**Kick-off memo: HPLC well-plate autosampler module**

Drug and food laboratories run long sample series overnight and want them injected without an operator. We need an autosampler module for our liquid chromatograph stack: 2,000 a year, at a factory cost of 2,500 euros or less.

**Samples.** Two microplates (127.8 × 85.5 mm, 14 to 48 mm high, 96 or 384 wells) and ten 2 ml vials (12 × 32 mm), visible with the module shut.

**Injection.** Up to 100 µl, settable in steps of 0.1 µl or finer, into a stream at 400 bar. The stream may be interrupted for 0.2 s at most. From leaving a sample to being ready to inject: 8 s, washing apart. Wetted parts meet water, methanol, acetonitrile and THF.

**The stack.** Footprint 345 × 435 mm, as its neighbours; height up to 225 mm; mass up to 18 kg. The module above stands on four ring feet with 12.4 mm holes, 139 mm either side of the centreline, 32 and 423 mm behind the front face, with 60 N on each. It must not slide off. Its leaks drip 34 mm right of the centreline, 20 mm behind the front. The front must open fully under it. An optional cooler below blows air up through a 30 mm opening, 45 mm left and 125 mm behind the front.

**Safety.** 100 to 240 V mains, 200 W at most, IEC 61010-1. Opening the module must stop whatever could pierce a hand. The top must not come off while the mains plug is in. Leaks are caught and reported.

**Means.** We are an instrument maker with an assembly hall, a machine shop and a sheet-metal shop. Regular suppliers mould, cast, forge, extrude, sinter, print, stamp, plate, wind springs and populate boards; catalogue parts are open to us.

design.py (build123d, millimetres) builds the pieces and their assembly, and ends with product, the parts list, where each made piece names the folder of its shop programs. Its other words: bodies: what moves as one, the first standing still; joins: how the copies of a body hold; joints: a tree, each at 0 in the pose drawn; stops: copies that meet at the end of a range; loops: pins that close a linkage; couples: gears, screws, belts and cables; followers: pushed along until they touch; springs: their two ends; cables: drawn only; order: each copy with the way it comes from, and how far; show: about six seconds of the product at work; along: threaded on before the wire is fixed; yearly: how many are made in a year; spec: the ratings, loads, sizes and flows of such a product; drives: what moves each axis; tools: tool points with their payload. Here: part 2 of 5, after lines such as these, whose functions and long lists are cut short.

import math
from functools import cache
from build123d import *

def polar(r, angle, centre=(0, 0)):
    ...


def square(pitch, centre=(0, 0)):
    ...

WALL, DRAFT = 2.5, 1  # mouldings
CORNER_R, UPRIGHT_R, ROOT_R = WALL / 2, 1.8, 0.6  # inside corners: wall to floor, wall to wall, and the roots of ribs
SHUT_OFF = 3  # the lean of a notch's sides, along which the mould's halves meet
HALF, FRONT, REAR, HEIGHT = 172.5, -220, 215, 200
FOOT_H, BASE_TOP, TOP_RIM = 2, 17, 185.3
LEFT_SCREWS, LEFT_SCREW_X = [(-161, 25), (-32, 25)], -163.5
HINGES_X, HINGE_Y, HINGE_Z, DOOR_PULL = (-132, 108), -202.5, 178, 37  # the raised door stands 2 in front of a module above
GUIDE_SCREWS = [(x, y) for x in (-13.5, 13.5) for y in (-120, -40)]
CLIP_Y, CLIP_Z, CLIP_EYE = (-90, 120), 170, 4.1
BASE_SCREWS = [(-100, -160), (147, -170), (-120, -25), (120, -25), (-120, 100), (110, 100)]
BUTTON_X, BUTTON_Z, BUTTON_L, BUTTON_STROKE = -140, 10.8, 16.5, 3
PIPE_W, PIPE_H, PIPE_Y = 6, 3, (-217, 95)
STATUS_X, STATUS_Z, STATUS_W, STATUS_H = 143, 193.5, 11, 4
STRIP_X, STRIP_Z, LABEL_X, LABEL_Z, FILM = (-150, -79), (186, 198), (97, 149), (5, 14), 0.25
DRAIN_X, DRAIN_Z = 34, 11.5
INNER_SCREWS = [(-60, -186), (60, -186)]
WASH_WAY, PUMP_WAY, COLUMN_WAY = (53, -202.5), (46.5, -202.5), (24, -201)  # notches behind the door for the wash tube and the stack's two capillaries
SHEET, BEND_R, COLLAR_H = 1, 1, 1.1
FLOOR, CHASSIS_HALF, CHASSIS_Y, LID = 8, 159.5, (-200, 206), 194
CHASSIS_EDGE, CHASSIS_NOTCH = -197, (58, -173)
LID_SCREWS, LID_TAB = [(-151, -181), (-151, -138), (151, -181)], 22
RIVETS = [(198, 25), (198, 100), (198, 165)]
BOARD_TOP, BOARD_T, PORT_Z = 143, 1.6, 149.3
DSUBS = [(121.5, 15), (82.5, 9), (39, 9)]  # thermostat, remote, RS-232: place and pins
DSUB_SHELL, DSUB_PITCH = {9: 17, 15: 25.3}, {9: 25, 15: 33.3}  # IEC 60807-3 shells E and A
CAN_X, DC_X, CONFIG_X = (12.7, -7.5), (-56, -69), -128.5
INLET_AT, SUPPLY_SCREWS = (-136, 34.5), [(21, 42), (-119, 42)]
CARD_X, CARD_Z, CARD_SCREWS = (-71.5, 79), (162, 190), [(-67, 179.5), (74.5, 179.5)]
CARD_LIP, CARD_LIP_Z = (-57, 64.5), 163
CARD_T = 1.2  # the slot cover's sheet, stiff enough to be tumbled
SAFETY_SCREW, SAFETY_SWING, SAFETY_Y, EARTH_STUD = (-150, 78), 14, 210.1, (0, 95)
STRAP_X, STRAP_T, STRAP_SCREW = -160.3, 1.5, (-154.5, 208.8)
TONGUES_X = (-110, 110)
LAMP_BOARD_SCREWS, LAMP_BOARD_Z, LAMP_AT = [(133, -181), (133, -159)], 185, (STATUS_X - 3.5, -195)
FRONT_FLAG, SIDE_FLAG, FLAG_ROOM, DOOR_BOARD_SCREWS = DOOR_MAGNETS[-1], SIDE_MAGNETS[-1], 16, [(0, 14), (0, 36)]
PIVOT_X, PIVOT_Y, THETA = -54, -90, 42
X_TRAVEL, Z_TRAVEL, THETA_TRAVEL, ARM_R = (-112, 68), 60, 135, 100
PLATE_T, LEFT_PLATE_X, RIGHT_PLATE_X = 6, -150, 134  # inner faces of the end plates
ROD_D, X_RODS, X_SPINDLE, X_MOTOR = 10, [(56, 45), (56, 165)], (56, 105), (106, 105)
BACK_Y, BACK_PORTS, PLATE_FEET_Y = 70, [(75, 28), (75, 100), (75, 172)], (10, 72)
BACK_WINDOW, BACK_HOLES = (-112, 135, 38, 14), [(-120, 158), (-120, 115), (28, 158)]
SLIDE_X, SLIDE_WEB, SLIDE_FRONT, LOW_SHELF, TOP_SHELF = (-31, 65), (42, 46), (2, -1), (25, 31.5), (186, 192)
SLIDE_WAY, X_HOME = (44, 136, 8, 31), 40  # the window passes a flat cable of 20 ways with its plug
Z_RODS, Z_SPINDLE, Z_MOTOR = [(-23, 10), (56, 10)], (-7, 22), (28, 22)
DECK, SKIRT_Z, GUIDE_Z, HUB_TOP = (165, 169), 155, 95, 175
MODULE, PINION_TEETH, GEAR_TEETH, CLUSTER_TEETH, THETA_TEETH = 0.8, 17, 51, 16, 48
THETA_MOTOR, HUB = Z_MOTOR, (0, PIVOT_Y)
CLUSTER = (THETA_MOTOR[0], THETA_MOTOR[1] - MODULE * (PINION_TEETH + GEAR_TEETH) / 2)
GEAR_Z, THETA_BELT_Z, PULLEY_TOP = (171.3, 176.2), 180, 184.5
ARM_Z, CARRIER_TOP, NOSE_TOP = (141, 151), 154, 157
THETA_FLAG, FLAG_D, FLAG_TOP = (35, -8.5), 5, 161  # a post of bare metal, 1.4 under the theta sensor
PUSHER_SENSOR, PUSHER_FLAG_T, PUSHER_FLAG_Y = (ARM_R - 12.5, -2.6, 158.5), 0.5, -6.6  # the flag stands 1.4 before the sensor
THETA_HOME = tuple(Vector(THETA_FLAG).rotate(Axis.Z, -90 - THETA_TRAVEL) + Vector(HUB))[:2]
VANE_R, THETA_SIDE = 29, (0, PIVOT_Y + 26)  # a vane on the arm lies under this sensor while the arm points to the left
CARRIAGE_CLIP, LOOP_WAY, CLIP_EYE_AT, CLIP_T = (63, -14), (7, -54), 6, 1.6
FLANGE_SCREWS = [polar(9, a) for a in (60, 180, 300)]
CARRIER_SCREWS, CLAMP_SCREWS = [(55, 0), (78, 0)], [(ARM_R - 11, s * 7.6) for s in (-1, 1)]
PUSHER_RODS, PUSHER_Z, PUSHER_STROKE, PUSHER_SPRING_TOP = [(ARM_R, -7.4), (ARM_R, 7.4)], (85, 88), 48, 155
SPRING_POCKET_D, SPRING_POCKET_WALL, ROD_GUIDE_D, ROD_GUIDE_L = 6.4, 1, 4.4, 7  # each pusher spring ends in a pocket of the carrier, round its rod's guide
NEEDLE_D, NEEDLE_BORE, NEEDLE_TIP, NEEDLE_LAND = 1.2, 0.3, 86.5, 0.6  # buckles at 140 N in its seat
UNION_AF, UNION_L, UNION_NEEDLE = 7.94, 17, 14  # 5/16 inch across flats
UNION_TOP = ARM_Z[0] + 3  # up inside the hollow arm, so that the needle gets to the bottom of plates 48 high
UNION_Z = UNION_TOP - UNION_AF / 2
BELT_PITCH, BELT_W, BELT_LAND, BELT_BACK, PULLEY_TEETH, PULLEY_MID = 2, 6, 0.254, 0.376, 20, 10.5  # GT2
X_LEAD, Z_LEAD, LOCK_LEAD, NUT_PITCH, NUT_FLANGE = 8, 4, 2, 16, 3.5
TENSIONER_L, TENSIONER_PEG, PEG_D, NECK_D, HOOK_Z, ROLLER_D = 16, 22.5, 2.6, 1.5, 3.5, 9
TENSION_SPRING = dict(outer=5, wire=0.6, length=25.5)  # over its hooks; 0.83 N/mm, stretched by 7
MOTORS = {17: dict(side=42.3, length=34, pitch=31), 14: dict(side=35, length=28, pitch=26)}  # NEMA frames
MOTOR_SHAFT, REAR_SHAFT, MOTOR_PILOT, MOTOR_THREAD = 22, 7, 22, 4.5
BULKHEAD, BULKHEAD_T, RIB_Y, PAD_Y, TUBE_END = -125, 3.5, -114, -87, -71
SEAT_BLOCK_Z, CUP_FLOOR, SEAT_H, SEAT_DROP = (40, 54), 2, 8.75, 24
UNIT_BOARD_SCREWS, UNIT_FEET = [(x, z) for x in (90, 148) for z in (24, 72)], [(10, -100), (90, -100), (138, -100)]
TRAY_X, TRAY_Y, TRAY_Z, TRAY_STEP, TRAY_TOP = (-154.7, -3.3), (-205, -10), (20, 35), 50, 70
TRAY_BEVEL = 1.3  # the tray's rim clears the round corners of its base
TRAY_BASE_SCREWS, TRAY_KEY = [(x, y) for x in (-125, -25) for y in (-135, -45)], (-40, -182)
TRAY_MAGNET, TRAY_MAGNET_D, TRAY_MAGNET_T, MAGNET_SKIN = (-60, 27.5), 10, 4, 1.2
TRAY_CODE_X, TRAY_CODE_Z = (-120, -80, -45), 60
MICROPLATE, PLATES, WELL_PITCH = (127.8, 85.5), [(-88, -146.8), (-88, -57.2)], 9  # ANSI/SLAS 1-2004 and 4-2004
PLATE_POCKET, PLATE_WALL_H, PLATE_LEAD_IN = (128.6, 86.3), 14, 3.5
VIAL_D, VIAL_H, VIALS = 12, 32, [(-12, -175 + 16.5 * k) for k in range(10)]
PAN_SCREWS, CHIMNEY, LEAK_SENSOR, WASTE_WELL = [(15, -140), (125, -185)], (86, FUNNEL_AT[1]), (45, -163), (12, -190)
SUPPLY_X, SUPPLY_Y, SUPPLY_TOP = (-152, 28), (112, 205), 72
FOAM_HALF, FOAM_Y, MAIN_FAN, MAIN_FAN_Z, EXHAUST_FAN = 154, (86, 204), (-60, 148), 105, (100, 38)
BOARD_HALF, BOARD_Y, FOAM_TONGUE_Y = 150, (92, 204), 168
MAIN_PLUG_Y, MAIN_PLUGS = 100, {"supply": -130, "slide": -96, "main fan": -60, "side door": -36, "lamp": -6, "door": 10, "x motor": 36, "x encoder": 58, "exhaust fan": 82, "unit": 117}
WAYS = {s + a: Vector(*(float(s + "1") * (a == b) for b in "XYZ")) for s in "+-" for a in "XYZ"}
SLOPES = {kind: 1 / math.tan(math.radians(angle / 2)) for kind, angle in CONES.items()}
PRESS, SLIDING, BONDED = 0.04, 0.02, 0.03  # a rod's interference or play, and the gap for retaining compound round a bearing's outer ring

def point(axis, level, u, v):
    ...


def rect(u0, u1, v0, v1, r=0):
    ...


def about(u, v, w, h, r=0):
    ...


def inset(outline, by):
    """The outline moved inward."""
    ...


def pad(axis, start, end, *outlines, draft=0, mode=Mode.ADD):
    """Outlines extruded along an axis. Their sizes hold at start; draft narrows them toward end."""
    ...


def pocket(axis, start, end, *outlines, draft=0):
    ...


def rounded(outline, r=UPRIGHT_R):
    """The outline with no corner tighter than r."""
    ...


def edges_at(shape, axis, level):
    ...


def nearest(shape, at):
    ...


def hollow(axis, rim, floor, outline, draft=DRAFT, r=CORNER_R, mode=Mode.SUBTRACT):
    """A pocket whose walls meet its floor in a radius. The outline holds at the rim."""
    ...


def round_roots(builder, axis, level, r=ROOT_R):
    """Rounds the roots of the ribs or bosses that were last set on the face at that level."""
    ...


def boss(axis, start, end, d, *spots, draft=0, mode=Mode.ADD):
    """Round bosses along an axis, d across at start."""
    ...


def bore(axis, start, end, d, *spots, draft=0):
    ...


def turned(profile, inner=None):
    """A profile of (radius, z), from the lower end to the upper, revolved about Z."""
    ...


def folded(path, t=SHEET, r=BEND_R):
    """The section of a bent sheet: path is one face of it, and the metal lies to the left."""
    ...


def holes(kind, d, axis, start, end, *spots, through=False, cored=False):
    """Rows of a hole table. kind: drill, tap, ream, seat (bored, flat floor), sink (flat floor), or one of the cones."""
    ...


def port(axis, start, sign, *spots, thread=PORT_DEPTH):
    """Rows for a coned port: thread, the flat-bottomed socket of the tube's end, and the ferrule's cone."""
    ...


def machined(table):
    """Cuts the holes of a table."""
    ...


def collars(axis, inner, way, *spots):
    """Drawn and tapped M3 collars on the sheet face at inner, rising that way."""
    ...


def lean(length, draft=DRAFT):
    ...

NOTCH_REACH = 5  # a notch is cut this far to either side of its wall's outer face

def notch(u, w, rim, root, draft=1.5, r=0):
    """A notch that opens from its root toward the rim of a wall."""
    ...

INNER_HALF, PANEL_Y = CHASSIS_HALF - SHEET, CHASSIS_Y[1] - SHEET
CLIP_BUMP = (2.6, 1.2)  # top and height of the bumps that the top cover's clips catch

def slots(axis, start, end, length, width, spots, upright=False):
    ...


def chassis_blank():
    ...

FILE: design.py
def make_chassis():
    top, high = CLIP_BUMP
    with BuildPart() as chassis:
        add(chassis_blank())
        collars("Z", FLOOR, 1, *BASE_SCREWS)
        collars("Z", LID - SHEET, -1, *LID_SCREWS)
        collars("X", -INNER_HALF, 1, *LEFT_SCREWS)
        for s in (-1, 1):
            spots = [(y, CLIP_Z) for y in CLIP_Y]
            boss("X", s * CHASSIS_HALF, s * (CHASSIS_HALF + high), top + 2 * high, *spots, draft=45)
            bore("X", s * INNER_HALF, s * (INNER_HALF + high), top + 2 * high, *spots, draft=45)
    return chassis.part


def dsub_outline(x, pins, grow=0):
    w = DSUB_SHELL[pins] / 2
    return inset([(x - w + 1.4, PORT_Z - 4.2, 2.4), (x + w - 1.4, PORT_Z - 4.2, 2.4), (x + w, PORT_Z + 4.2, 2.4), (x - w, PORT_Z + 4.2, 2.4)], -grow)


JACK_SCREWS = [(x + s * DSUB_PITCH[pins] / 2, PORT_Z) for x, pins in DSUBS for s in (-1, 1)]
REAR_VENTS = [(145.5 - 17.5 * i, 14.5 + 6.2 * k) for i in range(8) for k in range(9) if not (i == 7 and k in (4, 5))]
REAR_VENTS += [(x, z) for x in (39.5, 23, 6.5) for z in (120, 115, 79.5, 75) if x != 23 or z in (120, 75)]


@cache
def rear_panel_blank():
    y0, y1 = PANEL_Y, CHASSIS_Y[1]
    with BuildPart() as panel:
        pad("Z", 14, 186, folded([(INNER_HALF, 190), (INNER_HALF, y1), (-INNER_HALF, y1), (-INNER_HALF, 190)]))
        pad("Y", y0, y1, rect(-155.5, 155.5, FLOOR, 197))
        bore("X", -INNER_HALF, INNER_HALF, 3.1, *RIVETS)
        slots("Y", y0, y1, 15, 3.2, REAR_VENTS)
        slots("Y", y0, y1, 15, 3.2, [(x, 151) for x in (63, 58, -20, -25)], upright=True)
        slots("Y", y0, y1, 13, 2.4, [(-120.8, 22.5)], upright=True)
        pocket("Y", y0, y1, *[dsub_outline(x, pins, 0.6) for x, pins in DSUBS], *[about(x, BOARD_TOP + 6.8, 17, 15) for x in CAN_X],
               *[about(x, BOARD_TOP + 5.5, 10, 12) for x in DC_X], about(CONFIG_X, 150, 24, 7), about(*INLET_AT, 23, 32),
               about(142, 166, 13, 6), about(-144.5, 163, 13, 6), about(148, 72, 7, 7), about(-123, 142, 7, 3),
               rect(CARD_X[0] + 16, CARD_X[1] - 16, CARD_Z[0] + 3, CARD_Z[1] - 3), *[about(x, LID + SHEET / 2, 21, 1.6) for x in TONGUES_X])
        bore("Y", y0, y1, 3.4, *JACK_SCREWS, *SUPPLY_SCREWS)
        bore("Y", y0, y1, 4.5, (-44, PORT_Z))
    return panel.part


def make_rear_panel():
    with BuildPart() as panel:
        add(rear_panel_blank())
        collars("Y", PANEL_Y, -1, *CARD_SCREWS, SAFETY_SCREW)
    return panel.part


GUIDE_PLACES = [(middle + x, y) for middle in HINGES_X for x, y in GUIDE_SCREWS]


def make_top_plate():
    top, flange = LID + SHEET, INNER_HALF - 0.3
    with BuildPart() as plate:
        pad("Z", LID, top, rect(-155.5, 155.5, CHASSIS_EDGE, PANEL_Y - 0.3), *[rect(x - 10, x + 10, PANEL_Y - 1, CHASSIS_Y[1] + 1.5) for x in TONGUES_X])
        pad("Y", -110, 180, folded([(flange, 183), (flange, top), (-flange, top), (-flange, 183)]))
        recess = CHASSIS_NOTCH[1] + 2
        pocket("Z", LID, top, rect(-56, 56, FRONT, recess), rect(STATUS_X - 7, STATUS_X + 7, FRONT, -191))
        # three flanges stiffen the front edge under a stack; the outer two stop the door arms
        for x0, x1, y in ((HINGES_X[0] - 12, -58, CHASSIS_EDGE), (-53, 53, recess), (58, HINGES_X[1] + 12, CHASSIS_EDGE)):
            pad("X", x0, x1, folded([(y, top), (y - 3, top), (y - 3, 185.5)]))
        bore("Z", LID, top, 3.4, *LID_SCREWS, *GUIDE_PLACES, *INNER_SCREWS)
        bore("Z", LID, top, 4.2, *LAMP_BOARD_SCREWS)
    return plate.part


def make_slot_cover():
    y0, y1 = CHASSIS_Y[1], CHASSIS_Y[1] + CARD_T
    with BuildPart() as cover:
        pad("Y", y0, y1, rect(*CARD_X, *CARD_Z, 1.5))
        # a lip to pull it by, folded out between two reliefs
        pocket("Y", y0, y1, rect(CARD_LIP[0] - 2, CARD_LIP[1] + 2, CARD_Z[0], CARD_LIP_Z + CARD_T + BEND_R))
        pad("X", *CARD_LIP, folded([(y0, CARD_Z[1]), (y0, CARD_LIP_Z), (y0 + 6, CARD_LIP_Z)], CARD_T))
        bore("Y", y0, y1, 3.4, *CARD_SCREWS)
    return cover.part


SAFETY_STEP, STRAP_LUG = (72.5, 65), (20, 26)


def make_safety_lever():
    """It hangs with its foot over the strap's lug. To free the top cover it must swing across the mains inlet, which a plug prevents."""
    (x, z), y, swing = SAFETY_SCREW, CHASSIS_Y[1], math.radians(SAFETY_SWING)
    shoulder = x + (STRAP_X - x + 2 + 6 * math.sin(swing)) / math.cos(swing) - 2  # this corner ends the swing on the strap
    outline = [(shoulder, z + 8, 2), (-135, z + 8, 4), (-135, 52, 3), (-147.8, 52, 1), (-147.8, 27, 1), (-157, 27.5), (-HALF + WALL, 31.5, 1.5), (-HALF + WALL, 35, 1.5), (shoulder, 56)]
    with BuildPart() as lever:
        pad("X", -HALF, -130, folded([(y, z + 10), (y, SAFETY_STEP[0]), (SAFETY_Y, SAFETY_STEP[1]), (SAFETY_Y, 20)]))
        pad("Y", y, REAR, outline, mode=Mode.INTERSECT)
        bore("Y", y, y + SHEET, 4.3, SAFETY_SCREW)
    return lever.part


def make_cover_strap():
    """Hangs from the top cover between the chassis and the left cover"""
    out, (x, y), (low, high) = STRAP_X - STRAP_T, STRAP_SCREW, STRAP_LUG
    outline = [(201.5, low, 1), (213, low, 1), (213, high, 1), (209.5, high, 0.5), (209.5, 170), (y + 2.5, 174), (y + 2.5, TOP_RIM), (y - 2.5, TOP_RIM), (y - 2.5, 178), (201.5, 170)]
    with BuildPart() as strap:
        pad("Y", 200, REAR, folded([(x + 3.5, TOP_RIM), (out, TOP_RIM), (out, low)], STRAP_T, STRAP_T))
        pad("X", out, x + 4, outline, mode=Mode.INTERSECT)
        bore("Z", TOP_RIM, TOP_RIM - STRAP_T, 2.4, STRAP_SCREW)
    return strap.part


FOAM_OUTLINE = rect(-FOAM_HALF, FOAM_HALF, *FOAM_Y, 4)


@cache
def foam_skin(parting, end):
    with BuildPart() as skin:
        pad("Z", parting, end, FOAM_OUTLINE, draft=DRAFT)
    return skin.part


def bottom_foam_notches():
    """For the fans' leads, and for the tongues of the top foam."""
    top, y0 = BOARD_TOP - BOARD_T, FOAM_Y[0]
    with BuildPart() as notches:
        pad("Z", top, top - 6, *[rect(MAIN_PLUGS[fan] - 6, MAIN_PLUGS[fan] + 6, y0 - NOTCH_REACH, y0 + 15) for fan in ("main fan", "exhaust fan")], draft=SHUT_OFF)
        pad("Z", top, top - 8, *[inset(about(s * FOAM_HALF, FOAM_TONGUE_Y, 12, 50), 0.03) for s in SIDES], draft=SHUT_OFF)
    return notches.part


def top_foam_notches():
    """Room over the main board, and for an interface card."""
    (y0, y1), roof, reach = FOAM_Y, BOARD_TOP + 22, 2 * NOTCH_REACH
    with BuildPart() as notches:
        pad("Z", BOARD_TOP, roof, rect(-145.5, 145.5, y0 - reach, y1 + reach), draft=SHUT_OFF)
        pad("Z", roof, CARD_Z[1] - 3, rect(CARD_X[0] + 4, CARD_X[1] - 4, y0 + 12, y1 + reach, 4), draft=SHUT_OFF)
    return notches.part


def make_bottom_foam():
    """Holds both fans and the main board, and forms the air ducts."""
    top, (fx, fz), (y0, y1) = BOARD_TOP - BOARD_T, EXHAUST_FAN, FOAM_Y
    with BuildPart() as foam:
        add(foam_skin(top, FLOOR))
        pocket("Z", FLOOR, SUPPLY_TOP, rect(-160, SUPPLY_X[1] + 2, y0 - 5, y1 + 5), draft=DRAFT)
        pocket("Z", SUPPLY_TOP, SUPPLY_TOP + 16, rect(-160, MAIN_FAN[0] + 40, MAIN_FAN[1] - 40, MAIN_FAN[1] + 40, 4), draft=DRAFT)
        pocket("Z", FLOOR, 132, rect(84, 165, y0 - 5, 135, 4), draft=DRAFT)  # the X motor and its belt
        pocket("Z", FLOOR, fz + 30, rect(fx - 31.1, fx + 31.1, y1 - 25.1, y1 + 5), rect(fx - 28, fx + 28, 144, y1 - 20, 3), draft=DRAFT)
        pocket("Z", top, top - 6, rect(-140, 140, y0 + 12, y1 - 10, 4), draft=DRAFT)
        pocket("Z", top, fz + 30, rect(fx - 26, fx + 26, 146, 174, 4), draft=DRAFT)
        pocket("Z", top, MAIN_FAN_Z, about(*MAIN_FAN, 80.7, 80.7, 4), draft=DRAFT)
        add(bottom_foam_notches(), mode=Mode.SUBTRACT)
        bore("Z", MAIN_FAN_Z, SUPPLY_TOP + 16, 74, MAIN_FAN, draft=DRAFT)
    return foam.part


def make_top_foam():
    with BuildPart() as foam:
        add(foam_skin(BOARD_TOP, LID))
        pad("Z", BOARD_TOP, BOARD_TOP - 6.5, *[about(s * (FOAM_HALF - 1.9), FOAM_TONGUE_Y, 3.8, 50) for s in (-1, 1)], draft=SHUT_OFF)
        add(top_foam_notches(), mode=Mode.SUBTRACT)
    return foam.part


MAIN_BOARD = rect(-BOARD_HALF, BOARD_HALF, *BOARD_Y, 2)
UNIT_BOARD = rect(85, 153, 19, 77, 2)
DOOR_BOARD, LAMP_BOARD = rect(-7.5, 7.5, -3.7, 53, 1), rect(123.5, 142.5, -198.7, -142, 1)
DC_Y, DC_LUG = PANEL_Y - 9.5, 4.7  # the lugs of the 24 V sockets


def make_main_board():
    with BuildPart() as board:
        pad("Z", 0, BOARD_T, MAIN_BOARD)
        bore("Z", 0, BOARD_T, 3.2, *[(x + s * 5.7, PANEL_Y - 5.4) for x in CAN_X for s in (-1, 1)])  # for the pegs of the RJ45 sockets
        pocket("Z", 0, BOARD_T, *[about(x, DC_Y + s * 3, 3, 1, 0.45) for x in DC_X for s in (-1, 1)], *[about(x - DC_LUG, DC_Y, 1, 3, 0.45) for x in DC_X])
    return board.part

def make_unit_board():
    """Its x runs to the left and its y upward in the product."""
    with BuildPart() as board:
        pad("Z", 0, BOARD_T, [(-x, z, r) for x, z, r in UNIT_BOARD])
        bore("Z", 0, BOARD_T, 3.2, *[(-x, z) for x, z in UNIT_BOARD_SCREWS])
    return board.part


def make_door_board():
    """One for each door; the origin lies between its two Hall switches."""
    with BuildPart() as board:
        pad("Z", 0, BOARD_T, DOOR_BOARD)
        bore("Z", 0, BOARD_T, 3.2, *DOOR_BOARD_SCREWS)
    return board.part


def make_lamp_board():
    with BuildPart() as board:
        pad("Z", 0, BOARD_T, LAMP_BOARD)
        bore("Z", 0, BOARD_T, 3.2, *LAMP_BOARD_SCREWS)
    return board.part


# ---------------------------------------------------------------- tray and leak pan
TRAY_WINDOWS = [about(x, TRAY_CODE_Z, 22, 8, 1) for x in TRAY_CODE_X]
TRAY_BITS, TRAY_CODE = [x + s * 5 for x in TRAY_CODE_X for s in (-1, 1)], (1, 4)  # the places of the six sensors, and those that see a notch


AIR_SLOTS = [about(x, y, 4, long, 1.9) for x in (-115, -101, -72, -58) for y, long in ((-172, 28), (-117, 26), (-87, 26), (-34, 28))]


def magnet_slot(face_y, way):
    """A box that is open below, for a magnet that looks along y through a thin skin."""
    (x, z), middle = TRAY_MAGNET, face_y + way * (MAGNET_SKIN + TRAY_MAGNET_T / 2)
    return about(x, middle + way * 0.6, TRAY_MAGNET_D + 3.6, TRAY_MAGNET_T + 2.4), about(x, middle, TRAY_MAGNET_D + 0.1, TRAY_MAGNET_T + 0.1), z + TRAY_MAGNET_D / 2


def make_tray_base():
    """Its underside is the duct of a thermostat's air."""
    (x0, x1), (y0, y1), deck = TRAY_X, TRAY_Y, TRAY_Z[0]
    under, (box, slot, roof) = deck - WALL, magnet_slot(y1 + 0.1, 1)
    top, rails, draft = TRAY_TOP + 2, 8, 0.6
    left, right = ([(x + s * out, y, r) for out, y, r in ((WALL, y0 - 5, 2), (0.2, y0 + 7, 10), (0.2, y1, 2))] for x, s in ((x0, -1), (x1, 1)))  # the rails lead in
    with BuildPart() as base:
        pad("Z", under, top, inset(rect(x0 - WALL, x1 + WALL, y0, y1 + 2.9, 1), -lean(WALL, draft)), draft=draft)
        hollow("Z", top, deck, inset(right + left[::-1], -lean(top - deck, draft)), draft=draft)
        hollow("Z", top, deck + rails, rect(x0 - 6, x1 + 6, y0 - 6, y1 - 2, UPRIGHT_R), draft=draft)
        pad("Z", under, FLOOR, *[rect(x - 0.9, x + 0.9, -168, y1) for x in (-150, -10)], *[rect(-150, -10, y - 0.9, y + 0.9) for y in (-166, -12)],
            rect(-80.9, -79.1, -168, -125), rect(-80.9, -79.1, -65, y1), draft=DRAFT)
        round_roots(base, "Z", under)
        pocket("Z", deck, under, *[about(x, y, 4, 40, 1.9) for x in (-115, -101, -65, -51, -37) for y in (-135, -75)], draft=DRAFT)
        pad("Z", deck, deck + 4, about(*TRAY_KEY, 2, 20, 0.9), draft=DRAFT)  # stops a tray that is the wrong way round
        pocket("Y", y1 - 1, y1 + 4, *TRAY_WINDOWS)
        pocket("Y", -170, y1, notch(BUTTON_X, PIPE_W + 0.4, FLOOR - 1, BUTTON_Z + PIPE_H / 2 + 0.2))  # guides the light pipe
        boss("Z", under, FLOOR, 6.4, *TRAY_BASE_SCREWS, draft=DRAFT)
        bore("Z", FLOOR, under, 2.4, *TRAY_BASE_SCREWS, draft=0.5)
        pad("Z", under, roof + 1.8, box, draft=DRAFT)
        pocket("Z", roof, under, slot, draft=-0.5)
    return base.part


FINGER_NOTCH, FINGER_D, TRAY_WAIST, TRAY_GRIP = (PLATES[0][0], TRAY_Z[0] - 2.5), 40, TRAY_Z[0] + TRAY_BEVEL, 10.5
TRAY_BACK, CODE_WALL_DRAFT = TRAY_Y[1] - lean(TRAY_Z[1] - TRAY_WAIST), 0.6


def tray_outline(front):
    """The rear corners lead in."""
    (x0, x1), y1 = TRAY_X, TRAY_Y[1]
    return [(x0, front), (x1, front), (x1, y1 - 5), (x1 - 3, y1), (x0 + 3, y1), (x0, y1 - 5)]


@cache
def tray_skin():
    (x0, x1), y0, (rim, deck) = TRAY_X, TRAY_Y[0], TRAY_Z
    with BuildPart() as skin:
        pad("Z", TRAY_WAIST, rim, tray_outline(y0), draft=45)
        pad("Z", TRAY_WAIST, TRAY_TOP, tray_outline(y0), draft=DRAFT)
        # the deck lies behind the grip, and a step in front of its blade
        hollow("Z", TRAY_TOP, deck, rect(x0 - 5, x1 + 5, y0 + TRAY_GRIP - lean(TRAY_TOP - rim), 0, 2))
        hollow("Z", TRAY_TOP, TRAY_STEP, rect(x0 - 5, x1 + 5, y0 - 5, y0 + 7 + lean(TRAY_TOP - TRAY_STEP), 2))
    return skin.part


@cache
def tray_notches():
    """For a finger in front, and for the base's key behind."""
    (y0, y1), rim = TRAY_Y, TRAY_Z[0]
    with BuildPart() as notches:
        boss("Y", y0 - NOTCH_REACH, y0 + WALL + 2, FINGER_D, FINGER_NOTCH)
        pad("Y", y0 + TRAY_GRIP + 3, y1 + NOTCH_REACH, notch(TRAY_KEY[0], 4, rim - 1, rim + 4.5, SHUT_OFF))
    return notches.part


def make_tray():
    """For two microplates and ten vials; a pair of magnets draws it against the base's rear wall with about 6 N."""
    (x0, x1), (y0, y1), (rim, deck) = TRAY_X, TRAY_Y, TRAY_Z
    (px, front), (_, rear), (long, wide) = *PLATES, PLATE_POCKET
    (box, slot, roof), walls = magnet_slot(y1 - 0.1, -1), deck + PLATE_WALL_H
    with BuildPart() as tray:
        add(tray_skin())
        with BuildPart(mode=Mode.SUBTRACT) as room:
            pad("Z", rim, deck - WALL, rounded(inset(tray_outline(y0 + TRAY_GRIP - WALL), WALL)), draft=DRAFT)
            pocket("Z", deck - WALL, rim + 2, *[rect(x0, x1, y - 0.8, y + 0.8) for y in (-150, -102, -55)], rect(px - 0.8, px + 0.8, y0, y1), draft=DRAFT)  # ribs
            fillet(edges_at(room, "Z", deck - WALL), ROOT_R)
            hollow("Z", rim, deck - WALL, rounded(inset(tray_outline(y0 + TRAY_GRIP - WALL), WALL)), mode=Mode.INTERSECT)
        hollow("Z", rim, TRAY_STEP - WALL, rect(x0 + WALL, x1 - WALL, y0 + WALL, y0 + TRAY_GRIP - WALL, 2))
        add(tray_notches(), mode=Mode.SUBTRACT)
        pocket("Z", deck - WALL, deck, *AIR_SLOTS, draft=DRAFT)
        rows = ((front - wide / 2 - WALL / 2, WALL), ((front + rear) / 2, rear - front - wide), (rear + wide / 2 + WALL / 2, WALL))
        pad("Z", deck, walls, *[about(px + s * 46, y, 24, thick) for s in (-1, 1) for y, thick in rows], draft=DRAFT)
        pad("Z", deck, walls, *[about(px + s * (long / 2 + 1), y, 2, 30) for s in (-1, 1) for y in (front, rear)], draft=DRAFT)
        pocket("Z", walls - PLATE_LEAD_IN, walls, *[about(*at, long + 0.3, wide + 0.3) for at in PLATES], draft=-20)
        pad("Z", deck, TRAY_CODE_Z + 5, rect(TRAY_BITS[0] - 6, TRAY_BITS[-1] + 6, TRAY_BACK - WALL, TRAY_BACK), draft=CODE_WALL_DRAFT)  # carries the tray's code
        fillet(nearest(tray, (px, TRAY_BACK - WALL, deck)), CORNER_R)
        pocket("Y", y1 - 3, y1, *[notch(TRAY_BITS[k], 8, TRAY_CODE_Z + 6, TRAY_CODE_Z - 5) for k in TRAY_CODE])
        boss("Z", deck, deck + 17, 15.4, *VIALS, draft=0.6)
        pad("Z", deck, deck + 17, rect(VIALS[0][0] - 3.5, VIALS[0][0] + 3.5, VIALS[0][1], VIALS[-1][1]), draft=DRAFT)
        bore("Z", deck, deck + 17, VIAL_D + 0.1, *VIALS, draft=-0.6)
        pad("Z", roof, rim + 1, box, draft=DRAFT)
        pocket("Z", roof, rim, slot, draft=-0.5)
    return tray.part


CODE_LABEL_X, CODE_LABEL_Y, CODE_GAP_W, CODE_GAP_ROOT = (TRAY_BITS[0] - 5 - TRAY_CODE_X[1], TRAY_BITS[-1] + 5 - TRAY_CODE_X[1]), (-9, 4), 9, -5.5  # from the middle window
CODE_GAPS = [(TRAY_BITS[k] - TRAY_CODE_X[1] + s * CODE_GAP_W / 2, y, 1) for k in TRAY_CODE[::-1] for s in (1, -1) for y in (CODE_LABEL_Y[1], CODE_GAP_ROOT)[::s]]
CODE_LABEL = [*rect(*CODE_LABEL_X, *CODE_LABEL_Y, 1)[:3], *CODE_GAPS, (CODE_LABEL_X[0], CODE_LABEL_Y[1], 1)]


def make_tray_code_label():
    """White film on the tray's black rear wall: it reflects the sensors' light everywhere but at the notches."""
    with BuildPart() as label:
        pad("Z", 0, FILM, CODE_LABEL)
    return label.part


PAN_X, PAN_Y, PAN_NOTCH = (2, 140), (-204, -128), 3
PAN = [(PAN_X[0], PAN_Y[0], 3), *[(COLUMN_WAY[0] + s * PAN_NOTCH, y, 2) for s in (-1, 1) for y in (PAN_Y[0], COLUMN_WAY[1] + PAN_NOTCH)[::-s]], *rect(*PAN_X, *PAN_Y, 3)[1:]]
PAN_STEP = [(-5, -172), (60, -172, 3), (70, -212), (-5, -212)]  # where it bridges the recess of the base cover
PAN_TOP, PAN_WALL, PAN_FALL, APRON_Z, DRAIN_END = 25, 1.6, 1.5, BASE_TOP + 0.5, -200
SENSOR_SEAT = FLOOR + PAN_WALL + 0.5
ELBOW_NECK, ELBOW_THREAD, ELBOW_L = 3.8, 6, 14  # the waste hose leaves level with the leak outlet, under the door
WASTE_SOCKET = (DRAIN_Z + ELBOW_NECK, DRAIN_Z + ELBOW_NECK + ELBOW_THREAD)
WASTE_THREAD = holes("tap", 6, "Z", *WASTE_SOCKET, WASTE_WELL, through=True)


def under_floor(z):
    """The room below a floor that falls from both sides to the outlet."""
    return [(DRAIN_X, z), *[(x, up) for x, ups in ((150, (z + lean(150 - DRAIN_X, PAN_FALL), 0)), (-5, (0, z + lean(DRAIN_X + 5, PAN_FALL)))) for up in ups]]


@cache
def pan_moulding():
    """An apron under the valve's ports and the floor both fall to the sensor and the outlet. Waste has a well and an outlet of its own, so the pan is dry unless something leaks."""
    floor, apron, (front, rear) = FLOOR + PAN_WALL, APRON_Z + PAN_WALL, PAN_Y
    with BuildPart() as pan:
        pad("Z", PAN_TOP, FLOOR, PAN, draft=DRAFT)
        pocket("Z", FLOOR, APRON_Z, PAN_STEP, draft=DRAFT)
        with BuildPart(mode=Mode.SUBTRACT):
            pad("Z", PAN_TOP, floor, inset(PAN, PAN_WALL), draft=DRAFT)
            pocket("Y", front, rear, under_floor(floor))
            with BuildPart(mode=Mode.SUBTRACT):
                pad("Z", FLOOR, PAN_TOP, inset(PAN_STEP, -PAN_WALL), draft=DRAFT)
                pocket("X", -10, 80, [(-170, apron), (front - 10, apron + lean(-170 - front + 10, PAN_FALL)), (front - 10, PAN_TOP), (-170, PAN_TOP)])
        pad("Z", floor, 62, about(*CHIMNEY, 15, 15.4, 2), draft=0.6)
        pocket("Z", floor + 2, 62, about(*CHIMNEY, 9.8, 9.8, 1), about(CHIMNEY[0], CHIMNEY[1] + 6, 4, 8), draft=-0.6)
        pocket("Y", front, rear, under_floor(FLOOR))
        boss("Z", FLOOR, PAN_TOP - 5, 6.4, *PAN_SCREWS, draft=DRAFT)
        bore("Z", FLOOR, PAN_TOP - 5 - PAN_WALL, 2.4, *PAN_SCREWS, draft=0.5)
        boss("Y", PAN_STEP[0][1] + 1, DRAIN_END, 7, (DRAIN_X, DRAIN_Z + 0.1), draft=0.5)
        bore("Y", DRAIN_END, PAN_STEP[0][1] + 2, 4.2, (DRAIN_X, DRAIN_Z + 0.1), draft=0.5)
        pad("Z", floor, SENSOR_SEAT + 3, about(*LEAK_SENSOR, 16.6, 8.6, 2), draft=DRAFT)
        pocket("Z", SENSOR_SEAT, SENSOR_SEAT + 3, about(*LEAK_SENSOR, 13.92, 5.92, 1), about(LEAK_SENSOR[0] - 7.5, LEAK_SENSOR[1], 3, 2.4))
        boss("Z", APRON_Z + 1, PAN_TOP + 4, 15.4, WASTE_WELL, draft=DRAFT)
        bore("Z", PAN_TOP + 4, WASTE_SOCKET[1], 12, WASTE_WELL, draft=DRAFT)
        bore("Z", APRON_Z, WASTE_SOCKET[1] - PAN_WALL, 12.2, WASTE_WELL, draft=DRAFT)
        boss("Z", WASTE_SOCKET[1] - PAN_WALL, WASTE_SOCKET[0], 9.6, WASTE_WELL, draft=DRAFT)
        bore("Z", *WASTE_SOCKET[::-1], 4.8, WASTE_WELL, draft=0.6)
    return pan.part


def make_leak_pan():
    with BuildPart() as pan:
        add(pan_moulding())
        machined(WASTE_THREAD)
    return pan.part


# ---------------------------------------------------------------- transport
def pitch_r(teeth):
    return teeth * BELT_PITCH / (2 * math.pi)


def motor_holes(frame, axis, start, end, centre, setting=0.8):
    """setting: how far the motor can be shifted to tension its belt."""
    return holes("seat", MOTOR_PILOT + max(setting, 0.1), axis, start, end, centre, through=True) + holes("drill", 3 + max(setting, 0.4), axis, start, end, *square(MOTORS[frame]["pitch"], centre), through=True)


def nut_spots(centre):
    return [(centre[0], centre[1] + s * NUT_PITCH / 2) for s in (-1, 1)]


def bearing_holes(axis, start, end, centre, width=5):
    """A seat for 625 bearings, and the way through behind it."""
    return holes("drill", 12, axis, start, end, centre, through=True) + holes("seat", 16 + BONDED, axis, start, start + math.copysign(width, end - start), centre)


END_PLATE = [(0, FLOOR, 1), (84, FLOOR, 1), (84, 182, 4), (42, 182, 8), (42, 34, 8), (0, 20, 4)]
MOTOR_END_PLATE = [*END_PLATE[:2], (84, 70, 6), (130, 82, 4), (130, 129, 4), (84, 129, 4), *END_PLATE[2:]]


def end_plate_holes(inner, outer, rod):
    return (holes("ream", rod, "X", inner, outer, *X_RODS, through=True) + bearing_holes("X", inner, outer, X_SPINDLE)
            + holes("drill", 4.5, "X", inner, outer, *BACK_PORTS, through=True) + holes("tap", 3, "Z", FLOOR, FLOOR + 8, *[((inner + outer) / 2, y) for y in PLATE_FEET_Y]))


# Each rod is pressed in at one end only, flush with the far face; the other end slides in its hole, and a set screw holds it.
X_ROD_SETS, Z_ROD_SETS = [(LEFT_PLATE_X - PLATE_T / 2, z) for _, z in X_RODS], [(x, sum(TOP_SHELF) / 2) for x, _ in Z_RODS]
X_ROD_FRONT, Z_ROD_FRONT = X_RODS[0][0] - ROD_D / 2, Z_RODS[0][1] - ROD_D / 2
LEFT_PLATE_HOLES = end_plate_holes(LEFT_PLATE_X, LEFT_PLATE_X - PLATE_T, ROD_D + SLIDING) + holes("tap", 3, "Y", END_PLATE[3][0], X_ROD_FRONT + 0.5, *X_ROD_SETS, through=True)
RIGHT_PLATE_HOLES = end_plate_holes(RIGHT_PLATE_X, RIGHT_PLATE_X + PLATE_T, ROD_D - PRESS) + motor_holes(17, "X", RIGHT_PLATE_X, RIGHT_PLATE_X + PLATE_T, X_MOTOR)


def make_left_end_plate():
    with BuildPart() as plate:
        pad("X", LEFT_PLATE_X, LEFT_PLATE_X - PLATE_T, END_PLATE)
        machined(LEFT_PLATE_HOLES)
    return plate.part


def make_right_end_plate():
    with BuildPart() as plate:
        pad("X", RIGHT_PLATE_X, RIGHT_PLATE_X + PLATE_T, MOTOR_END_PLATE)
        machined(RIGHT_PLATE_HOLES)
    return plate.part


BACK_SECTION = [(BACK_Y, 22, 1), (81, 22, 1), (81, 33, 1), (74, 33, 2), (74, 95, 2), (80, 95, 2), (80, 105, 2), (74, 105, 2), (74, 167, 2), (81, 167, 1), (81, 178, 1), (BACK_Y, 178, 1),
                *[corner for z in (147, 124, 80, 55) for corner in ((BACK_Y, z + 1.5), (BACK_Y + 1, z), (BACK_Y, z - 1.5))]]
BACK_TAPS = holes("tap", 4, "X", LEFT_PLATE_X, LEFT_PLATE_X + 12, *BACK_PORTS) + holes("tap", 4, "X", RIGHT_PLATE_X, RIGHT_PLATE_X - 12, *BACK_PORTS)
BACK_WAYS = holes("drill", 10, "Y", BACK_Y, BACK_Y + 4, *BACK_HOLES, through=True)


def make_transport_back():
    with BuildPart() as back:
        pad("X", LEFT_PLATE_X, RIGHT_PLATE_X, BACK_SECTION)
        pocket("Y", BACK_Y, BACK_Y + 4, about(*BACK_WINDOW, 5))  # for the flat cable
        machined(BACK_TAPS + BACK_WAYS)
    return back.part


def tensioner(pivot, swing, pull):
    """The places on a tensioner whose roller presses on the back of a belt; its lever points along swing and its spring along pull, in degrees."""
    hook = polar(-PEG_D / 2 - TENSION_SPRING["wire"], pull, polar(TENSIONER_PEG, swing, pivot))
    anchor = polar(TENSION_SPRING["length"] - NECK_D / 2 - TENSION_SPRING["wire"], pull, hook)
    return dict(pivot=pivot, roller=polar(TENSIONER_L, swing, pivot), hook=hook, anchor=anchor, swing=swing, pull=pull)


# Each belt is 2 longer than the way round its pulleys, and the roller takes that up. The spring's 5.8 N give the theta belt 25 N (19 to 31 if it is 0.4 off its length)
# against a pull of 39 N at the rated torque, and the Z belt 13 N against 11.
THETA_TENSIONER, Z_TENSIONER = tensioner((-2, -43), 21.3, -82), tensioner((-5, 35.5), -30, -122)


def rod_lug(y, z):
    return [(SLIDE_WEB[1], z - 10, 1), (y + 10, z - 10, 9.5), (y + 10, z + 10, 9.5), (SLIDE_WEB[1], z + 10, 1)]


SLIDE_SECTION = [(SLIDE_FRONT[0], LOW_SHELF[0], 1), (SLIDE_WEB[1], LOW_SHELF[0], 1), *rod_lug(*X_RODS[0]),
                 (SLIDE_WEB[1], X_SPINDLE[1] - 13, 2), (X_SPINDLE[0] + 8.5, X_SPINDLE[1] - 13, 4), (X_SPINDLE[0] + 8.5, X_SPINDLE[1] + 13, 4), (SLIDE_WEB[1], X_SPINDLE[1] + 13, 2),
                 *rod_lug(*X_RODS[1]), (SLIDE_WEB[1], TOP_SHELF[1], 1), (SLIDE_FRONT[1], TOP_SHELF[1], 1), (SLIDE_FRONT[1], TOP_SHELF[0], 1),
                 (SLIDE_WEB[0], TOP_SHELF[0], 2), (SLIDE_WEB[0], LOW_SHELF[1], 2), (SLIDE_FRONT[0], LOW_SHELF[1], 1)]
SLIDE_VOIDS = [(*X_SPINDLE, 10.6)] + [(*rod, 11) for rod in X_RODS]
SLIDE_HOLES = (holes("ream", 12, "X", *SLIDE_X, *X_RODS, through=True, cored=True) + holes("tap", 3, "X", SLIDE_X[0], SLIDE_X[0] + 8, *nut_spots(X_SPINDLE))
               + holes("ream", ROD_D - PRESS, "Z", *LOW_SHELF, *Z_RODS, through=True) + bearing_holes("Z", *LOW_SHELF, Z_SPINDLE) + motor_holes(14, "Z", *LOW_SHELF, Z_MOTOR, setting=0)
               + holes("tap", 3, "Z", *LOW_SHELF, Z_TENSIONER["pivot"], through=True) + holes("ream", 3 - PRESS / 2, "Z", *LOW_SHELF, Z_TENSIONER["anchor"], through=True)
               + holes("ream", ROD_D + SLIDING, "Z", *TOP_SHELF[::-1], *Z_RODS, through=True) + bearing_holes("Z", *TOP_SHELF[::-1], Z_SPINDLE)
               + holes("tap", 3, "Y", SLIDE_FRONT[1], Z_ROD_FRONT + 0.5, *Z_ROD_SETS, through=True))


def make_x_slide():
    with BuildPart() as slide:
        pad("X", *SLIDE_X, SLIDE_SECTION)
        for y, z, d in SLIDE_VOIDS:
            bore("X", *SLIDE_X, d, (y, z))
        pocket("Y", *SLIDE_WEB, about(*SLIDE_WAY, 3.5))
        machined(SLIDE_HOLES)
    return slide.part


CARRIAGE = [(-19, PIVOT_Y - 19, 7), (19, PIVOT_Y - 19, 7), (19, PIVOT_Y + 19, 6), (34, -48, 8), (34, -18, 8), (65.5, -1, 9), (65.5, 21, 8), (47, 24, 4), (47, 40, 4),
            (8, 40, 4), (3, 38, 4), (-17.5, 38, 8), (-33, 20, 9), (-33, -1, 9), (-13, -20, 8), (-13, PIVOT_Y + 27, 4), (-19, PIVOT_Y + 19, 4)]
CLIP_LUG = [(CARRIAGE_CLIP[0] + x, CARRIAGE_CLIP[1] + y, 3) for x, y in ((-17, -5), (5, -5), (5, 4), (-4, 14), (-17, 14))]  # its back slants away from the coil
HUB_LIP, AXLE_SEAT, GUIDE_WAIST = SKIRT_Z + 1, GEAR_Z[0] - 0.1, (GUIDE_Z + DECK[1]) / 2
CARRIAGE_HOLES = (holes("ream", 12, "Z", DECK[1], GUIDE_Z, *Z_RODS, through=True, cored=True) + holes("seat", 19 + BONDED, "Z", HUB_TOP, HUB_LIP, HUB, cored=True)
                  + holes("seat", MOTOR_PILOT + 0.1, "Z", *DECK[::-1], THETA_MOTOR, through=True, cored=True)
                  + holes("drill", 3.4, "Z", *DECK[::-1], *square(MOTORS[14]["pitch"], THETA_MOTOR), through=True)
                  + holes("ream", 4, "Z", AXLE_SEAT, DECK[0] - 3, CLUSTER, through=True) + holes("ream", 3 - PRESS / 2, "Z", DECK[1], DECK[0] - 2, THETA_TENSIONER["anchor"], through=True)
                  + holes("tap", 3, "Z", DECK[1], DECK[0] - 2, *nut_spots(Z_SPINDLE), through=True) + holes("tap", 3, "Z", DECK[1], DECK[0] - 3, THETA_TENSIONER["pivot"])
                  + holes("tap", 3, "Z", *DECK[::-1], CARRIAGE_CLIP, through=True))


@cache
def carriage_casting():
    under, top = DECK
    with BuildPart() as carriage:
        pad("Z", top, SKIRT_Z, CARRIAGE, draft=1.5)
        pocket("Z", SKIRT_Z, under, inset(CARRIAGE, 2.8), draft=3)
        pocket("Z", SKIRT_Z, under, rect(THETA_MOTOR[0] - 18.5, THETA_MOTOR[0] + 22, THETA_MOTOR[1] - 18.5, THETA_MOTOR[1] + 22), draft=3)
        pad("Z", under, SKIRT_Z + 1, rect(-13, 34, -20.5, -17.5), rect(-1.5, 1.5, PIVOT_Y + 10, 10), rect(-17.5, 17.5, PIVOT_Y - 1.5, PIVOT_Y + 1.5), draft=3)
        boss("Z", top, GUIDE_Z, 18.6, *Z_RODS, draft=DRAFT)  # long enough for the needle's overhung load not to jam the bushes
        pad("Z", top, under, rect(THETA_HOME[0] - 4, -11, THETA_HOME[1] - 5.5, THETA_HOME[1] + 5.5, 1), draft=3)  # carries the theta sensor
        pad("Z", top, under, CLIP_LUG, draft=3)  # carries the loop's clip
        pad("Z", under, SKIRT_Z + 0.2, about(*THETA_SIDE, 11.4, 7.4, 1), draft=3)  # carries the sensor for the arm's vane
        pad("Z", under, SKIRT_Z + 1, [(0, THETA_SIDE[1]), (LOOP_WAY[0] + 5.5, THETA_SIDE[1], 4), (LOOP_WAY[0] + 5.5, LOOP_WAY[1] + 5.5, 5), (0, LOOP_WAY[1] + 5.5)], draft=3)
        pad("Z", under, SKIRT_Z + 1, [(54, -5.5), (64, 0, 8), (64, 19.8, 7), (52, 21.8)], [(-26, 25.8), (-31.5, 19.5, 7.5), (-31.5, -0.4, 7.5), (-26, -5.5)], draft=3)
        boss("Z", top, SKIRT_Z, 26, HUB, draft=1.5)
        boss("Z", top, HUB_TOP, 26, HUB, draft=2)
        boss("Z", top, AXLE_SEAT, 8.6, CLUSTER, draft=3)
        boss("Z", under, under - 3, 8.6, CLUSTER, draft=3)
        boss("Z", under, under - 2, 7, *nut_spots(Z_SPINDLE), THETA_TENSIONER["anchor"], draft=3)
        boss("Z", under, under - 6, 7, THETA_TENSIONER["pivot"], draft=3)
        for end in (GUIDE_Z, top):
            bore("Z", end, GUIDE_WAIST, 11.5, *Z_RODS, draft=1.3)
        bore("Z", HUB_TOP, HUB_LIP, 18.4, HUB, draft=2)
        bore("Z", HUB_LIP, SKIRT_Z, 16, HUB, draft=3)
        bore("Z", top, under, 21.4, THETA_MOTOR, draft=3)
        bore("Z", top, under - 2, 11, Z_SPINDLE, draft=3)
        bore("Z", top, SKIRT_Z, 7, LOOP_WAY, draft=2)  # grips the loop's guide tube
    return carriage.part


def make_z_carriage():
    with BuildPart() as carriage:
        add(carriage_casting())
        machined(CARRIAGE_HOLES)
    return carriage.part


def gear_outline(teeth, phase, backlash):
    """Involute teeth of 20 degrees; the first stands at phase."""
    pitch = MODULE * teeth / 2
    base, root, tip = pitch * math.cos(math.radians(20)), pitch - 1.25 * MODULE, pitch + MODULE
    involute = lambda r: math.degrees(math.tan(math.acos(base / r)) - math.acos(base / r)) if r > base else 0
    half = lambda r: 90 / teeth - math.degrees(backlash / 2 / pitch) + involute(pitch) - involute(r)
    radii = [root, max(base, pitch - MODULE * 0.6), pitch, pitch + MODULE / 2, tip]
    return [polar(r, phase + 360 * k / teeth + s * half(r)) for k in range(teeth) for s, flank in ((-1, radii), (1, radii[::-1])) for r in flank]


def pulley_outline(teeth):
    """GT2 grooves, 0.75 deep."""
    r = pitch_r(teeth) - BELT_LAND
    return [polar(r - deep, 360 * k / teeth + math.degrees(u / r)) for k in range(teeth) for u, deep in ((-0.6, 0), (-0.4, 0.75), (0.4, 0.75), (0.6, 0))]


PINION_W, PINION_BACKLASH, THETA_MOTOR_SHAFT = 6, 0.06, 11.5
PINION_HOLE = holes("ream", 4.97, "Z", PINION_W, 0, through=True)


def make_pinion():
    with BuildPart() as pinion:
        pad("Z", 0, PINION_W, gear_outline(PINION_TEETH, 0, PINION_BACKLASH))
        machined(PINION_HOLE)
    return pinion.part


CLUSTER_H = GEAR_Z[1] - GEAR_Z[0] + 7.8
CLUSTER_BORE = holes("ream", 5.08, "Z", CLUSTER_H, 0, through=True, cored=True)


@cache
def cluster_moulding():
    """The wheel of the spur stage, with the small pulley on it; z = 0 is its underside."""
    wide = GEAR_Z[1] - GEAR_Z[0]
    with BuildPart() as cluster:
        pad("Z", 0, wide, gear_outline(GEAR_TEETH, 90 + 180 / GEAR_TEETH, 0.14))
        bore("Z", 0, wide - 2.2, 34.5, draft=2)
        boss("Z", wide - 2.2, 0, 8.6, draft=2)
        pad("Z", wide, CLUSTER_H, pulley_outline(CLUSTER_TEETH))
        bore("Z", 0, CLUSTER_H, 4.8, draft=0.6)
    return cluster.part


def make_cluster_gear():
    with BuildPart() as cluster:
        add(cluster_moulding())
        machined(CLUSTER_BORE)
    return cluster.part


AXLE = [(1.7, -8), (2.015, -7.5), (2.015, 0), (2.5, 0), (2.5, 13.1), (4, 13.1), (4, 14.1)]


def make_cluster_axle():
    with BuildPart() as axle:
        turned(AXLE)
    return axle.part


SHAFT_FLAT, FLAT_START, SHAFT_TOP = 4, HUB_TOP + 0.3, PULLEY_TOP - 0.5
THETA_SHAFT = [(3.7, ARM_Z[1] - 2.8), (3.99, ARM_Z[1] - 2.5), (3.99, ARM_Z[1]), (12.5, ARM_Z[1]), (12.5, CARRIER_TOP), (6.3, CARRIER_TOP), (6.3, HUB_LIP), (5, HUB_LIP),
               (5, SHAFT_TOP - 0.4), (4.6, SHAFT_TOP)]
THETA_SHAFT_END = holes("tap", 4, "Z", SHAFT_TOP, SHAFT_TOP - 10)
THETA_FLANGE_HOLES = holes("tap", 3, "Z", CARRIER_TOP, ARM_Z[1], *FLANGE_SCREWS, through=True)


def make_theta_shaft():
    with BuildPart() as shaft:
        turned(THETA_SHAFT)
        pocket("Z", SHAFT_TOP, FLAT_START, rect(SHAFT_FLAT, 6, -6, 6))
        machined(THETA_SHAFT_END + THETA_FLANGE_HOLES)
    return shaft.part


SPACER_L = HUB_TOP - HUB_LIP - 10
SPACER = [(9.47, 0), (9.47, SPACER_L)]
SPACER_BORE = holes("drill", 16, "Z", SPACER_L, 0, through=True)


def make_bearing_spacer():
    with BuildPart() as spacer:
        turned(SPACER)
        machined(SPACER_BORE)
    return spacer.part


SLEEVE = [(6.3, 0), (6.3, SPACER_L)]
SLEEVE_BORE = holes("drill", 10.1, "Z", SPACER_L, 0, through=True)


def make_inner_spacer():
    """Takes the theta screw's clamping force past the balls."""
    with BuildPart() as spacer:
        turned(SLEEVE)
        machined(SLEEVE_BORE)
    return spacer.part


def dee(r, flat, axis, start, end, mode):
    """A round with two flats, on +u and -u."""
    half = math.sqrt(r * r - flat * flat)
    at = lambda s, u, v: point(axis, start, s * u, s * v)
    edges = [edge for s in (1, -1) for edge in (Edge.make_line(at(s, flat, -half), at(s, flat, half)), Edge.make_three_point_arc(at(s, flat, half), at(s, 0, r), at(s, -flat, half)))]
    extrude(Face(Wire(edges)), amount=end - start, dir=WAYS["+" + axis], mode=mode)


PEG_EARS, EAR_Z = about(TENSIONER_PEG, 0, 1.2, 3.6), HOOK_Z + 1

def make_tensioner():
    """The spring hooks under the ears of the peg and sets the belt's tension; the pivot screw then locks the lever."""
    with BuildPart() as lever:
        pad("Z", 0, WALL, [(-4, -4.2, 3), (TENSIONER_L + 3.4, -3.3, 3.2), (TENSIONER_L + 3.4, 3.3, 3.2), (-4, 4.2, 3)], rect(TENSIONER_L, TENSIONER_PEG, -1, 1), draft=DRAFT)
        boss("Z", WALL, 8.5, 5.5, (TENSIONER_L, 0), draft=0.6)
        boss("Z", 8.5, 11.5, 3.9, (TENSIONER_L, 0))
        boss("Z", 0, EAR_Z + 1.2, PEG_D, (TENSIONER_PEG, 0))
        pad("Z", EAR_Z, EAR_Z + 1.2, PEG_EARS)
        bore("Z", 0, 7, 2.4, (TENSIONER_L, 0), draft=DRAFT)
        bore("Z", 0, WALL, 3.2)
    return lever.part


def coil(outer, wire, length):
    with BuildPart() as spring:
        boss("Z", 0, length, outer)
        bore("Z", 0, length, outer - 2 * wire)
    return spring.part


PUSHER_SPRING = dict(outer=5.5, wire=0.4, length=PUSHER_SPRING_TOP - PUSHER_Z[1])  # 44 working turns, 18.4 long when closed; the pair strips a vial off the needle with 4 N at the least, and presses with 8 at full stroke


def make_tension_spring():
    outer, wire, length = TENSION_SPRING.values()
    r = (outer - wire) / 2
    with BuildPart() as spring:
        boss("Z", outer - 1.5 * wire, length - outer + 1.5 * wire, outer)
        bore("Z", 0, length, outer - 2 * wire)
        with Locations((0, 0, outer / 2), (0, 0, length - outer / 2)):
            Torus(r, wire / 2, rotation=(90, 0, 0))
    return spring.part


def make_pusher_spring():
    return coil(**PUSHER_SPRING)


ARM = [(-16, -16, 15.5), (18, -16, 30), (ARM_R - 20, -12, 30), (ARM_R + 6.5, -12, 5), (ARM_R + 6.5, 12, 5), (ARM_R - 20, 12, 30), (18, 16, 30), (-16, 16, 15.5)]
VANE = [(0, 0), (*polar(VANE_R, 180), 1), *[(*polar(VANE_R / math.cos(math.radians(22.5)), 202.5 + 45 * k), VANE_R - 4) for k in range(3)], (*polar(VANE_R, 315), 1)]
ARM_DECK = ARM_Z[1] - 3
ARM_HOLES = (holes("ream", 8, "Z", ARM_Z[1], ARM_DECK, through=True, cored=True) + holes("drill", 3.4, "Z", ARM_Z[1], ARM_DECK, *FLANGE_SCREWS, through=True)
             + holes("tap", 3, "Z", ARM_Z[1], ARM_DECK - 3, *CARRIER_SCREWS, through=True) + holes("tap", 3, "Z", *ARM_Z[::-1], *CLAMP_SCREWS, through=True)
             + holes("drill", 6.2, "Z", *ARM_Z[::-1], *PUSHER_RODS, through=True))


@cache
def arm_casting():
    low, top = ARM_Z
    with BuildPart() as arm:
        pad("Z", top, low, ARM, draft=1.5)
        pad("Z", top, ARM_DECK, VANE, draft=3)
        pocket("Z", low, ARM_DECK, inset(ARM, 2.2), draft=3)
        pad("Z", ARM_DECK, UNION_TOP, rect(ARM_R - 15, ARM_R + 5, -1.9, 1.9), draft=3)  # the union lies on this rib
        boss("Z", ARM_DECK, low, 6.6, *CLAMP_SCREWS, draft=3)
        boss("Z", ARM_DECK, ARM_DECK - 3, 7, *CARRIER_SCREWS, draft=3)
        pad("Z", ARM_DECK, UNION_TOP - 9, about(26, -5.3, 7, 3.6, 1), about(26, 5.3, 7, 3.6, 1), draft=2)  # a fork for the loop's guide tube
        boss("Z", top, FLAG_TOP, FLAG_D, THETA_FLAG, draft=2)  # the theta sensor sees it; just past home it stops on the carriage
        bore("Z", top, ARM_DECK, 7.4, draft=3)
    return arm.part


def make_arm():
    with BuildPart() as arm:
        add(arm_casting())
        machined(ARM_HOLES)
    return arm.part


def make_needle_carrier():
    """Guides the pusher; the lock arm bears on its nose."""
    x, y, z = PUSHER_SENSOR
    with BuildPart() as carrier:
        pad("Z", ARM_Z[1], CARRIER_TOP, [(22, -14.5, 4), (ARM_R - 20, -11.5, 30), (ARM_R + 6.5, -11.5, 5), (ARM_R + 6.5, 11.5, 5), (ARM_R - 20, 11.5, 30), (22, 14.5, 4)], draft=8)
        pocket("Z", CARRIER_TOP, CARRIER_TOP - 1, rect(28, 49, -9, 9, 2), rect(61, 72, -8, 8, 2), draft=8)
        boss("Z", CARRIER_TOP, NOSE_TOP, 6, *PUSHER_RODS, draft=DRAFT)
        pad("Z", CARRIER_TOP, NOSE_TOP, about(ARM_R, 0, 2.4, 10), about(ARM_R + 1, 0, 9, 2.4), draft=DRAFT)
        boss("Z", ARM_Z[1], PUSHER_SPRING_TOP + SPRING_POCKET_WALL, SPRING_POCKET_D + 2 * SPRING_POCKET_WALL, *PUSHER_RODS, draft=DRAFT)
        bore("Z", ARM_Z[1], PUSHER_SPRING_TOP, SPRING_POCKET_D, *PUSHER_RODS, draft=0.55)
        boss("Z", PUSHER_SPRING_TOP, NOSE_TOP - ROD_GUIDE_L, ROD_GUIDE_D, *PUSHER_RODS, draft=0.55)
        pad("Z", CARRIER_TOP, z + 3, rect(x - 5.2, x + 5.2, y, y + 2.4), draft=DRAFT)  # holds the sensor for the pusher's flag
        pocket("Z", NOSE_TOP, NOSE_TOP - PUSHER_FLAG_T, about(*PUSHER_RODS[0], 7, 7))
        bore("Z", NOSE_TOP, NOSE_TOP - ROD_GUIDE_L, 2.8, *PUSHER_RODS, draft=0.55)
        bore("Z", CARRIER_TOP, ARM_Z[1], 3.4, *CARRIER_SCREWS)
        bore("Z", CARRIER_TOP, ARM_Z[1], FLAG_D + 0.6, THETA_FLAG, draft=DRAFT)
    return carrier.part


UNION_X, CLAMP_Z, CLAMP_TOP = ARM_R - UNION_NEEDLE, UNION_TOP - 10, ARM_Z[0] - 0.2
CLAMP_BODY = rect(ARM_R - 40, ARM_R - 6.5, -6.5, 6.5, 1)


@cache
def clamp_skin():
    with BuildPart() as skin:
        pad("Z", CLAMP_TOP, CLAMP_Z, CLAMP_BODY, draft=DRAFT)
        boss("Z", CLAMP_TOP, CLAMP_Z, 7, *CLAMP_SCREWS, draft=DRAFT)
    return skin.part


def clamp_channel():
    top, floor = CLAMP_TOP, UNION_TOP - UNION_AF
    with BuildPart() as channel:
        pad("Z", top, floor, rect(UNION_X - lean(top - floor, SHUT_OFF), ARM_R, -4.85, 4.85), rect(ARM_R - 46, ARM_R - 10, -4.25, 4.25), draft=SHUT_OFF)
    return channel.part


def make_needle_clamp():
    """Draws the union up against the arm, and houses the loop's fitting."""
    with BuildPart() as clamp:
        add(clamp_skin())
        add(clamp_channel(), mode=Mode.SUBTRACT)
        bore("Z", CLAMP_TOP, CLAMP_Z, 3.5, *CLAMP_SCREWS, draft=0.5)
    return clamp.part


UNION_PORT = port("Z", 0, 1) + holes("drill", 1.3, "Z", 10.5, UNION_NEEDLE + 0.5)
UNION_CROSS = holes("drill", NEEDLE_D, "Y", -UNION_AF / 2, -0.3, (0, UNION_NEEDLE))


def make_needle_union():
    with BuildPart() as union:
        pad("Z", 0, UNION_L, [polar(UNION_AF / math.sqrt(3), a) for a in range(0, 360, 60)])
        machined(UNION_PORT + UNION_CROSS)
    return union.part


NEEDLE_L = UNION_Z - 0.6 - NEEDLE_TIP
NEEDLE_TAPER = [(NEEDLE_LAND / 2, 0), (NEEDLE_D / 2, (NEEDLE_D - NEEDLE_LAND) / 2 * SLOPES["seal"])]


def make_needle():
    """z = 0 is its tip, ground to seal in the seat; the other end is laser welded into the union."""
    with BuildPart() as needle:
        turned([*NEEDLE_TAPER, (NEEDLE_D / 2, NEEDLE_L)], [(NEEDLE_BORE / 2, 0), (NEEDLE_BORE / 2, NEEDLE_L)])
    return needle.part


PUSHER_ROD_D, PUSHER_ROD_L = 2.5, NOSE_TOP - PUSHER_Z[0]
PUSHER_ROD = [(PUSHER_ROD_D / 2 - 0.3, 0), (PUSHER_ROD_D / 2, 0.5), (PUSHER_ROD_D / 2, PUSHER_ROD_L), (2, PUSHER_ROD_L), (2, PUSHER_ROD_L + 1.5)]


def make_pusher_rod():
    """Knurled where the foot is pressed on."""
    with BuildPart() as rod:
        turned(PUSHER_ROD)
    return rod.part


def make_pusher_flag():
    """Laser welded under a rod's head. The sensor sees its bright tab at rest, and open air once the foot is lifted by 3."""
    (x, _, z), (rod_x, rod_y), under = PUSHER_SENSOR, PUSHER_RODS[0], NOSE_TOP - PUSHER_FLAG_T
    outer, root = rod_y - 3, PUSHER_FLAG_Y - 2 * PUSHER_FLAG_T
    with BuildPart() as flag:
        pad("X", x - 4, x + 4, folded([(outer, under), (PUSHER_FLAG_Y, under), (PUSHER_FLAG_Y, z + 2.5)], PUSHER_FLAG_T, PUSHER_FLAG_T))
        pad("Z", under, NOSE_TOP, [(x + 4, outer), (rod_x + 3, outer, 2.9), (rod_x + 3, rod_y + 3, 2.9), (rod_x - 3, rod_y + 3, 2), (rod_x - 3, root, 1), (x + 4, root)])
        bore("Z", under, NOSE_TOP, PUSHER_ROD_D + 0.2, PUSHER_RODS[0])
    return flag.part


def make_pusher_foot():
    tall, rods = PUSHER_Z[1] - PUSHER_Z[0], [(0, y) for _, y in PUSHER_RODS]
    with BuildPart() as foot:
        pad("Z", tall, 0, about(0, 0, 7, 20, 3.4), draft=DRAFT)
        bore("Z", 0, tall, PUSHER_ROD_D - 0.06, *rods)
        bore("Z", tall, 0, 2.4, draft=5)
    return foot.part


# ---------------------------------------------------------------- sampling unit
BODY_LEFT, BODY_EDGE, RIM_END, BODY_RIGHT = 3, 31.5, 46, 152.5
BODY = [(BODY_LEFT, FLOOR, 3), (BODY_RIGHT, FLOOR, 3), (BODY_RIGHT, 138, 6), (97, 138, 6), (90, 169, 5), (BODY_EDGE, 169, 5), (BODY_EDGE, 78, 5), (22, SEAT_BLOCK_Z[1], 4), (BODY_LEFT, SEAT_BLOCK_Z[1], 4)]
BODY_BACK, FOOT_TOP, FOOT_STOCK = BULKHEAD + BULKHEAD_T, FLOOR + 5.5, 1.2
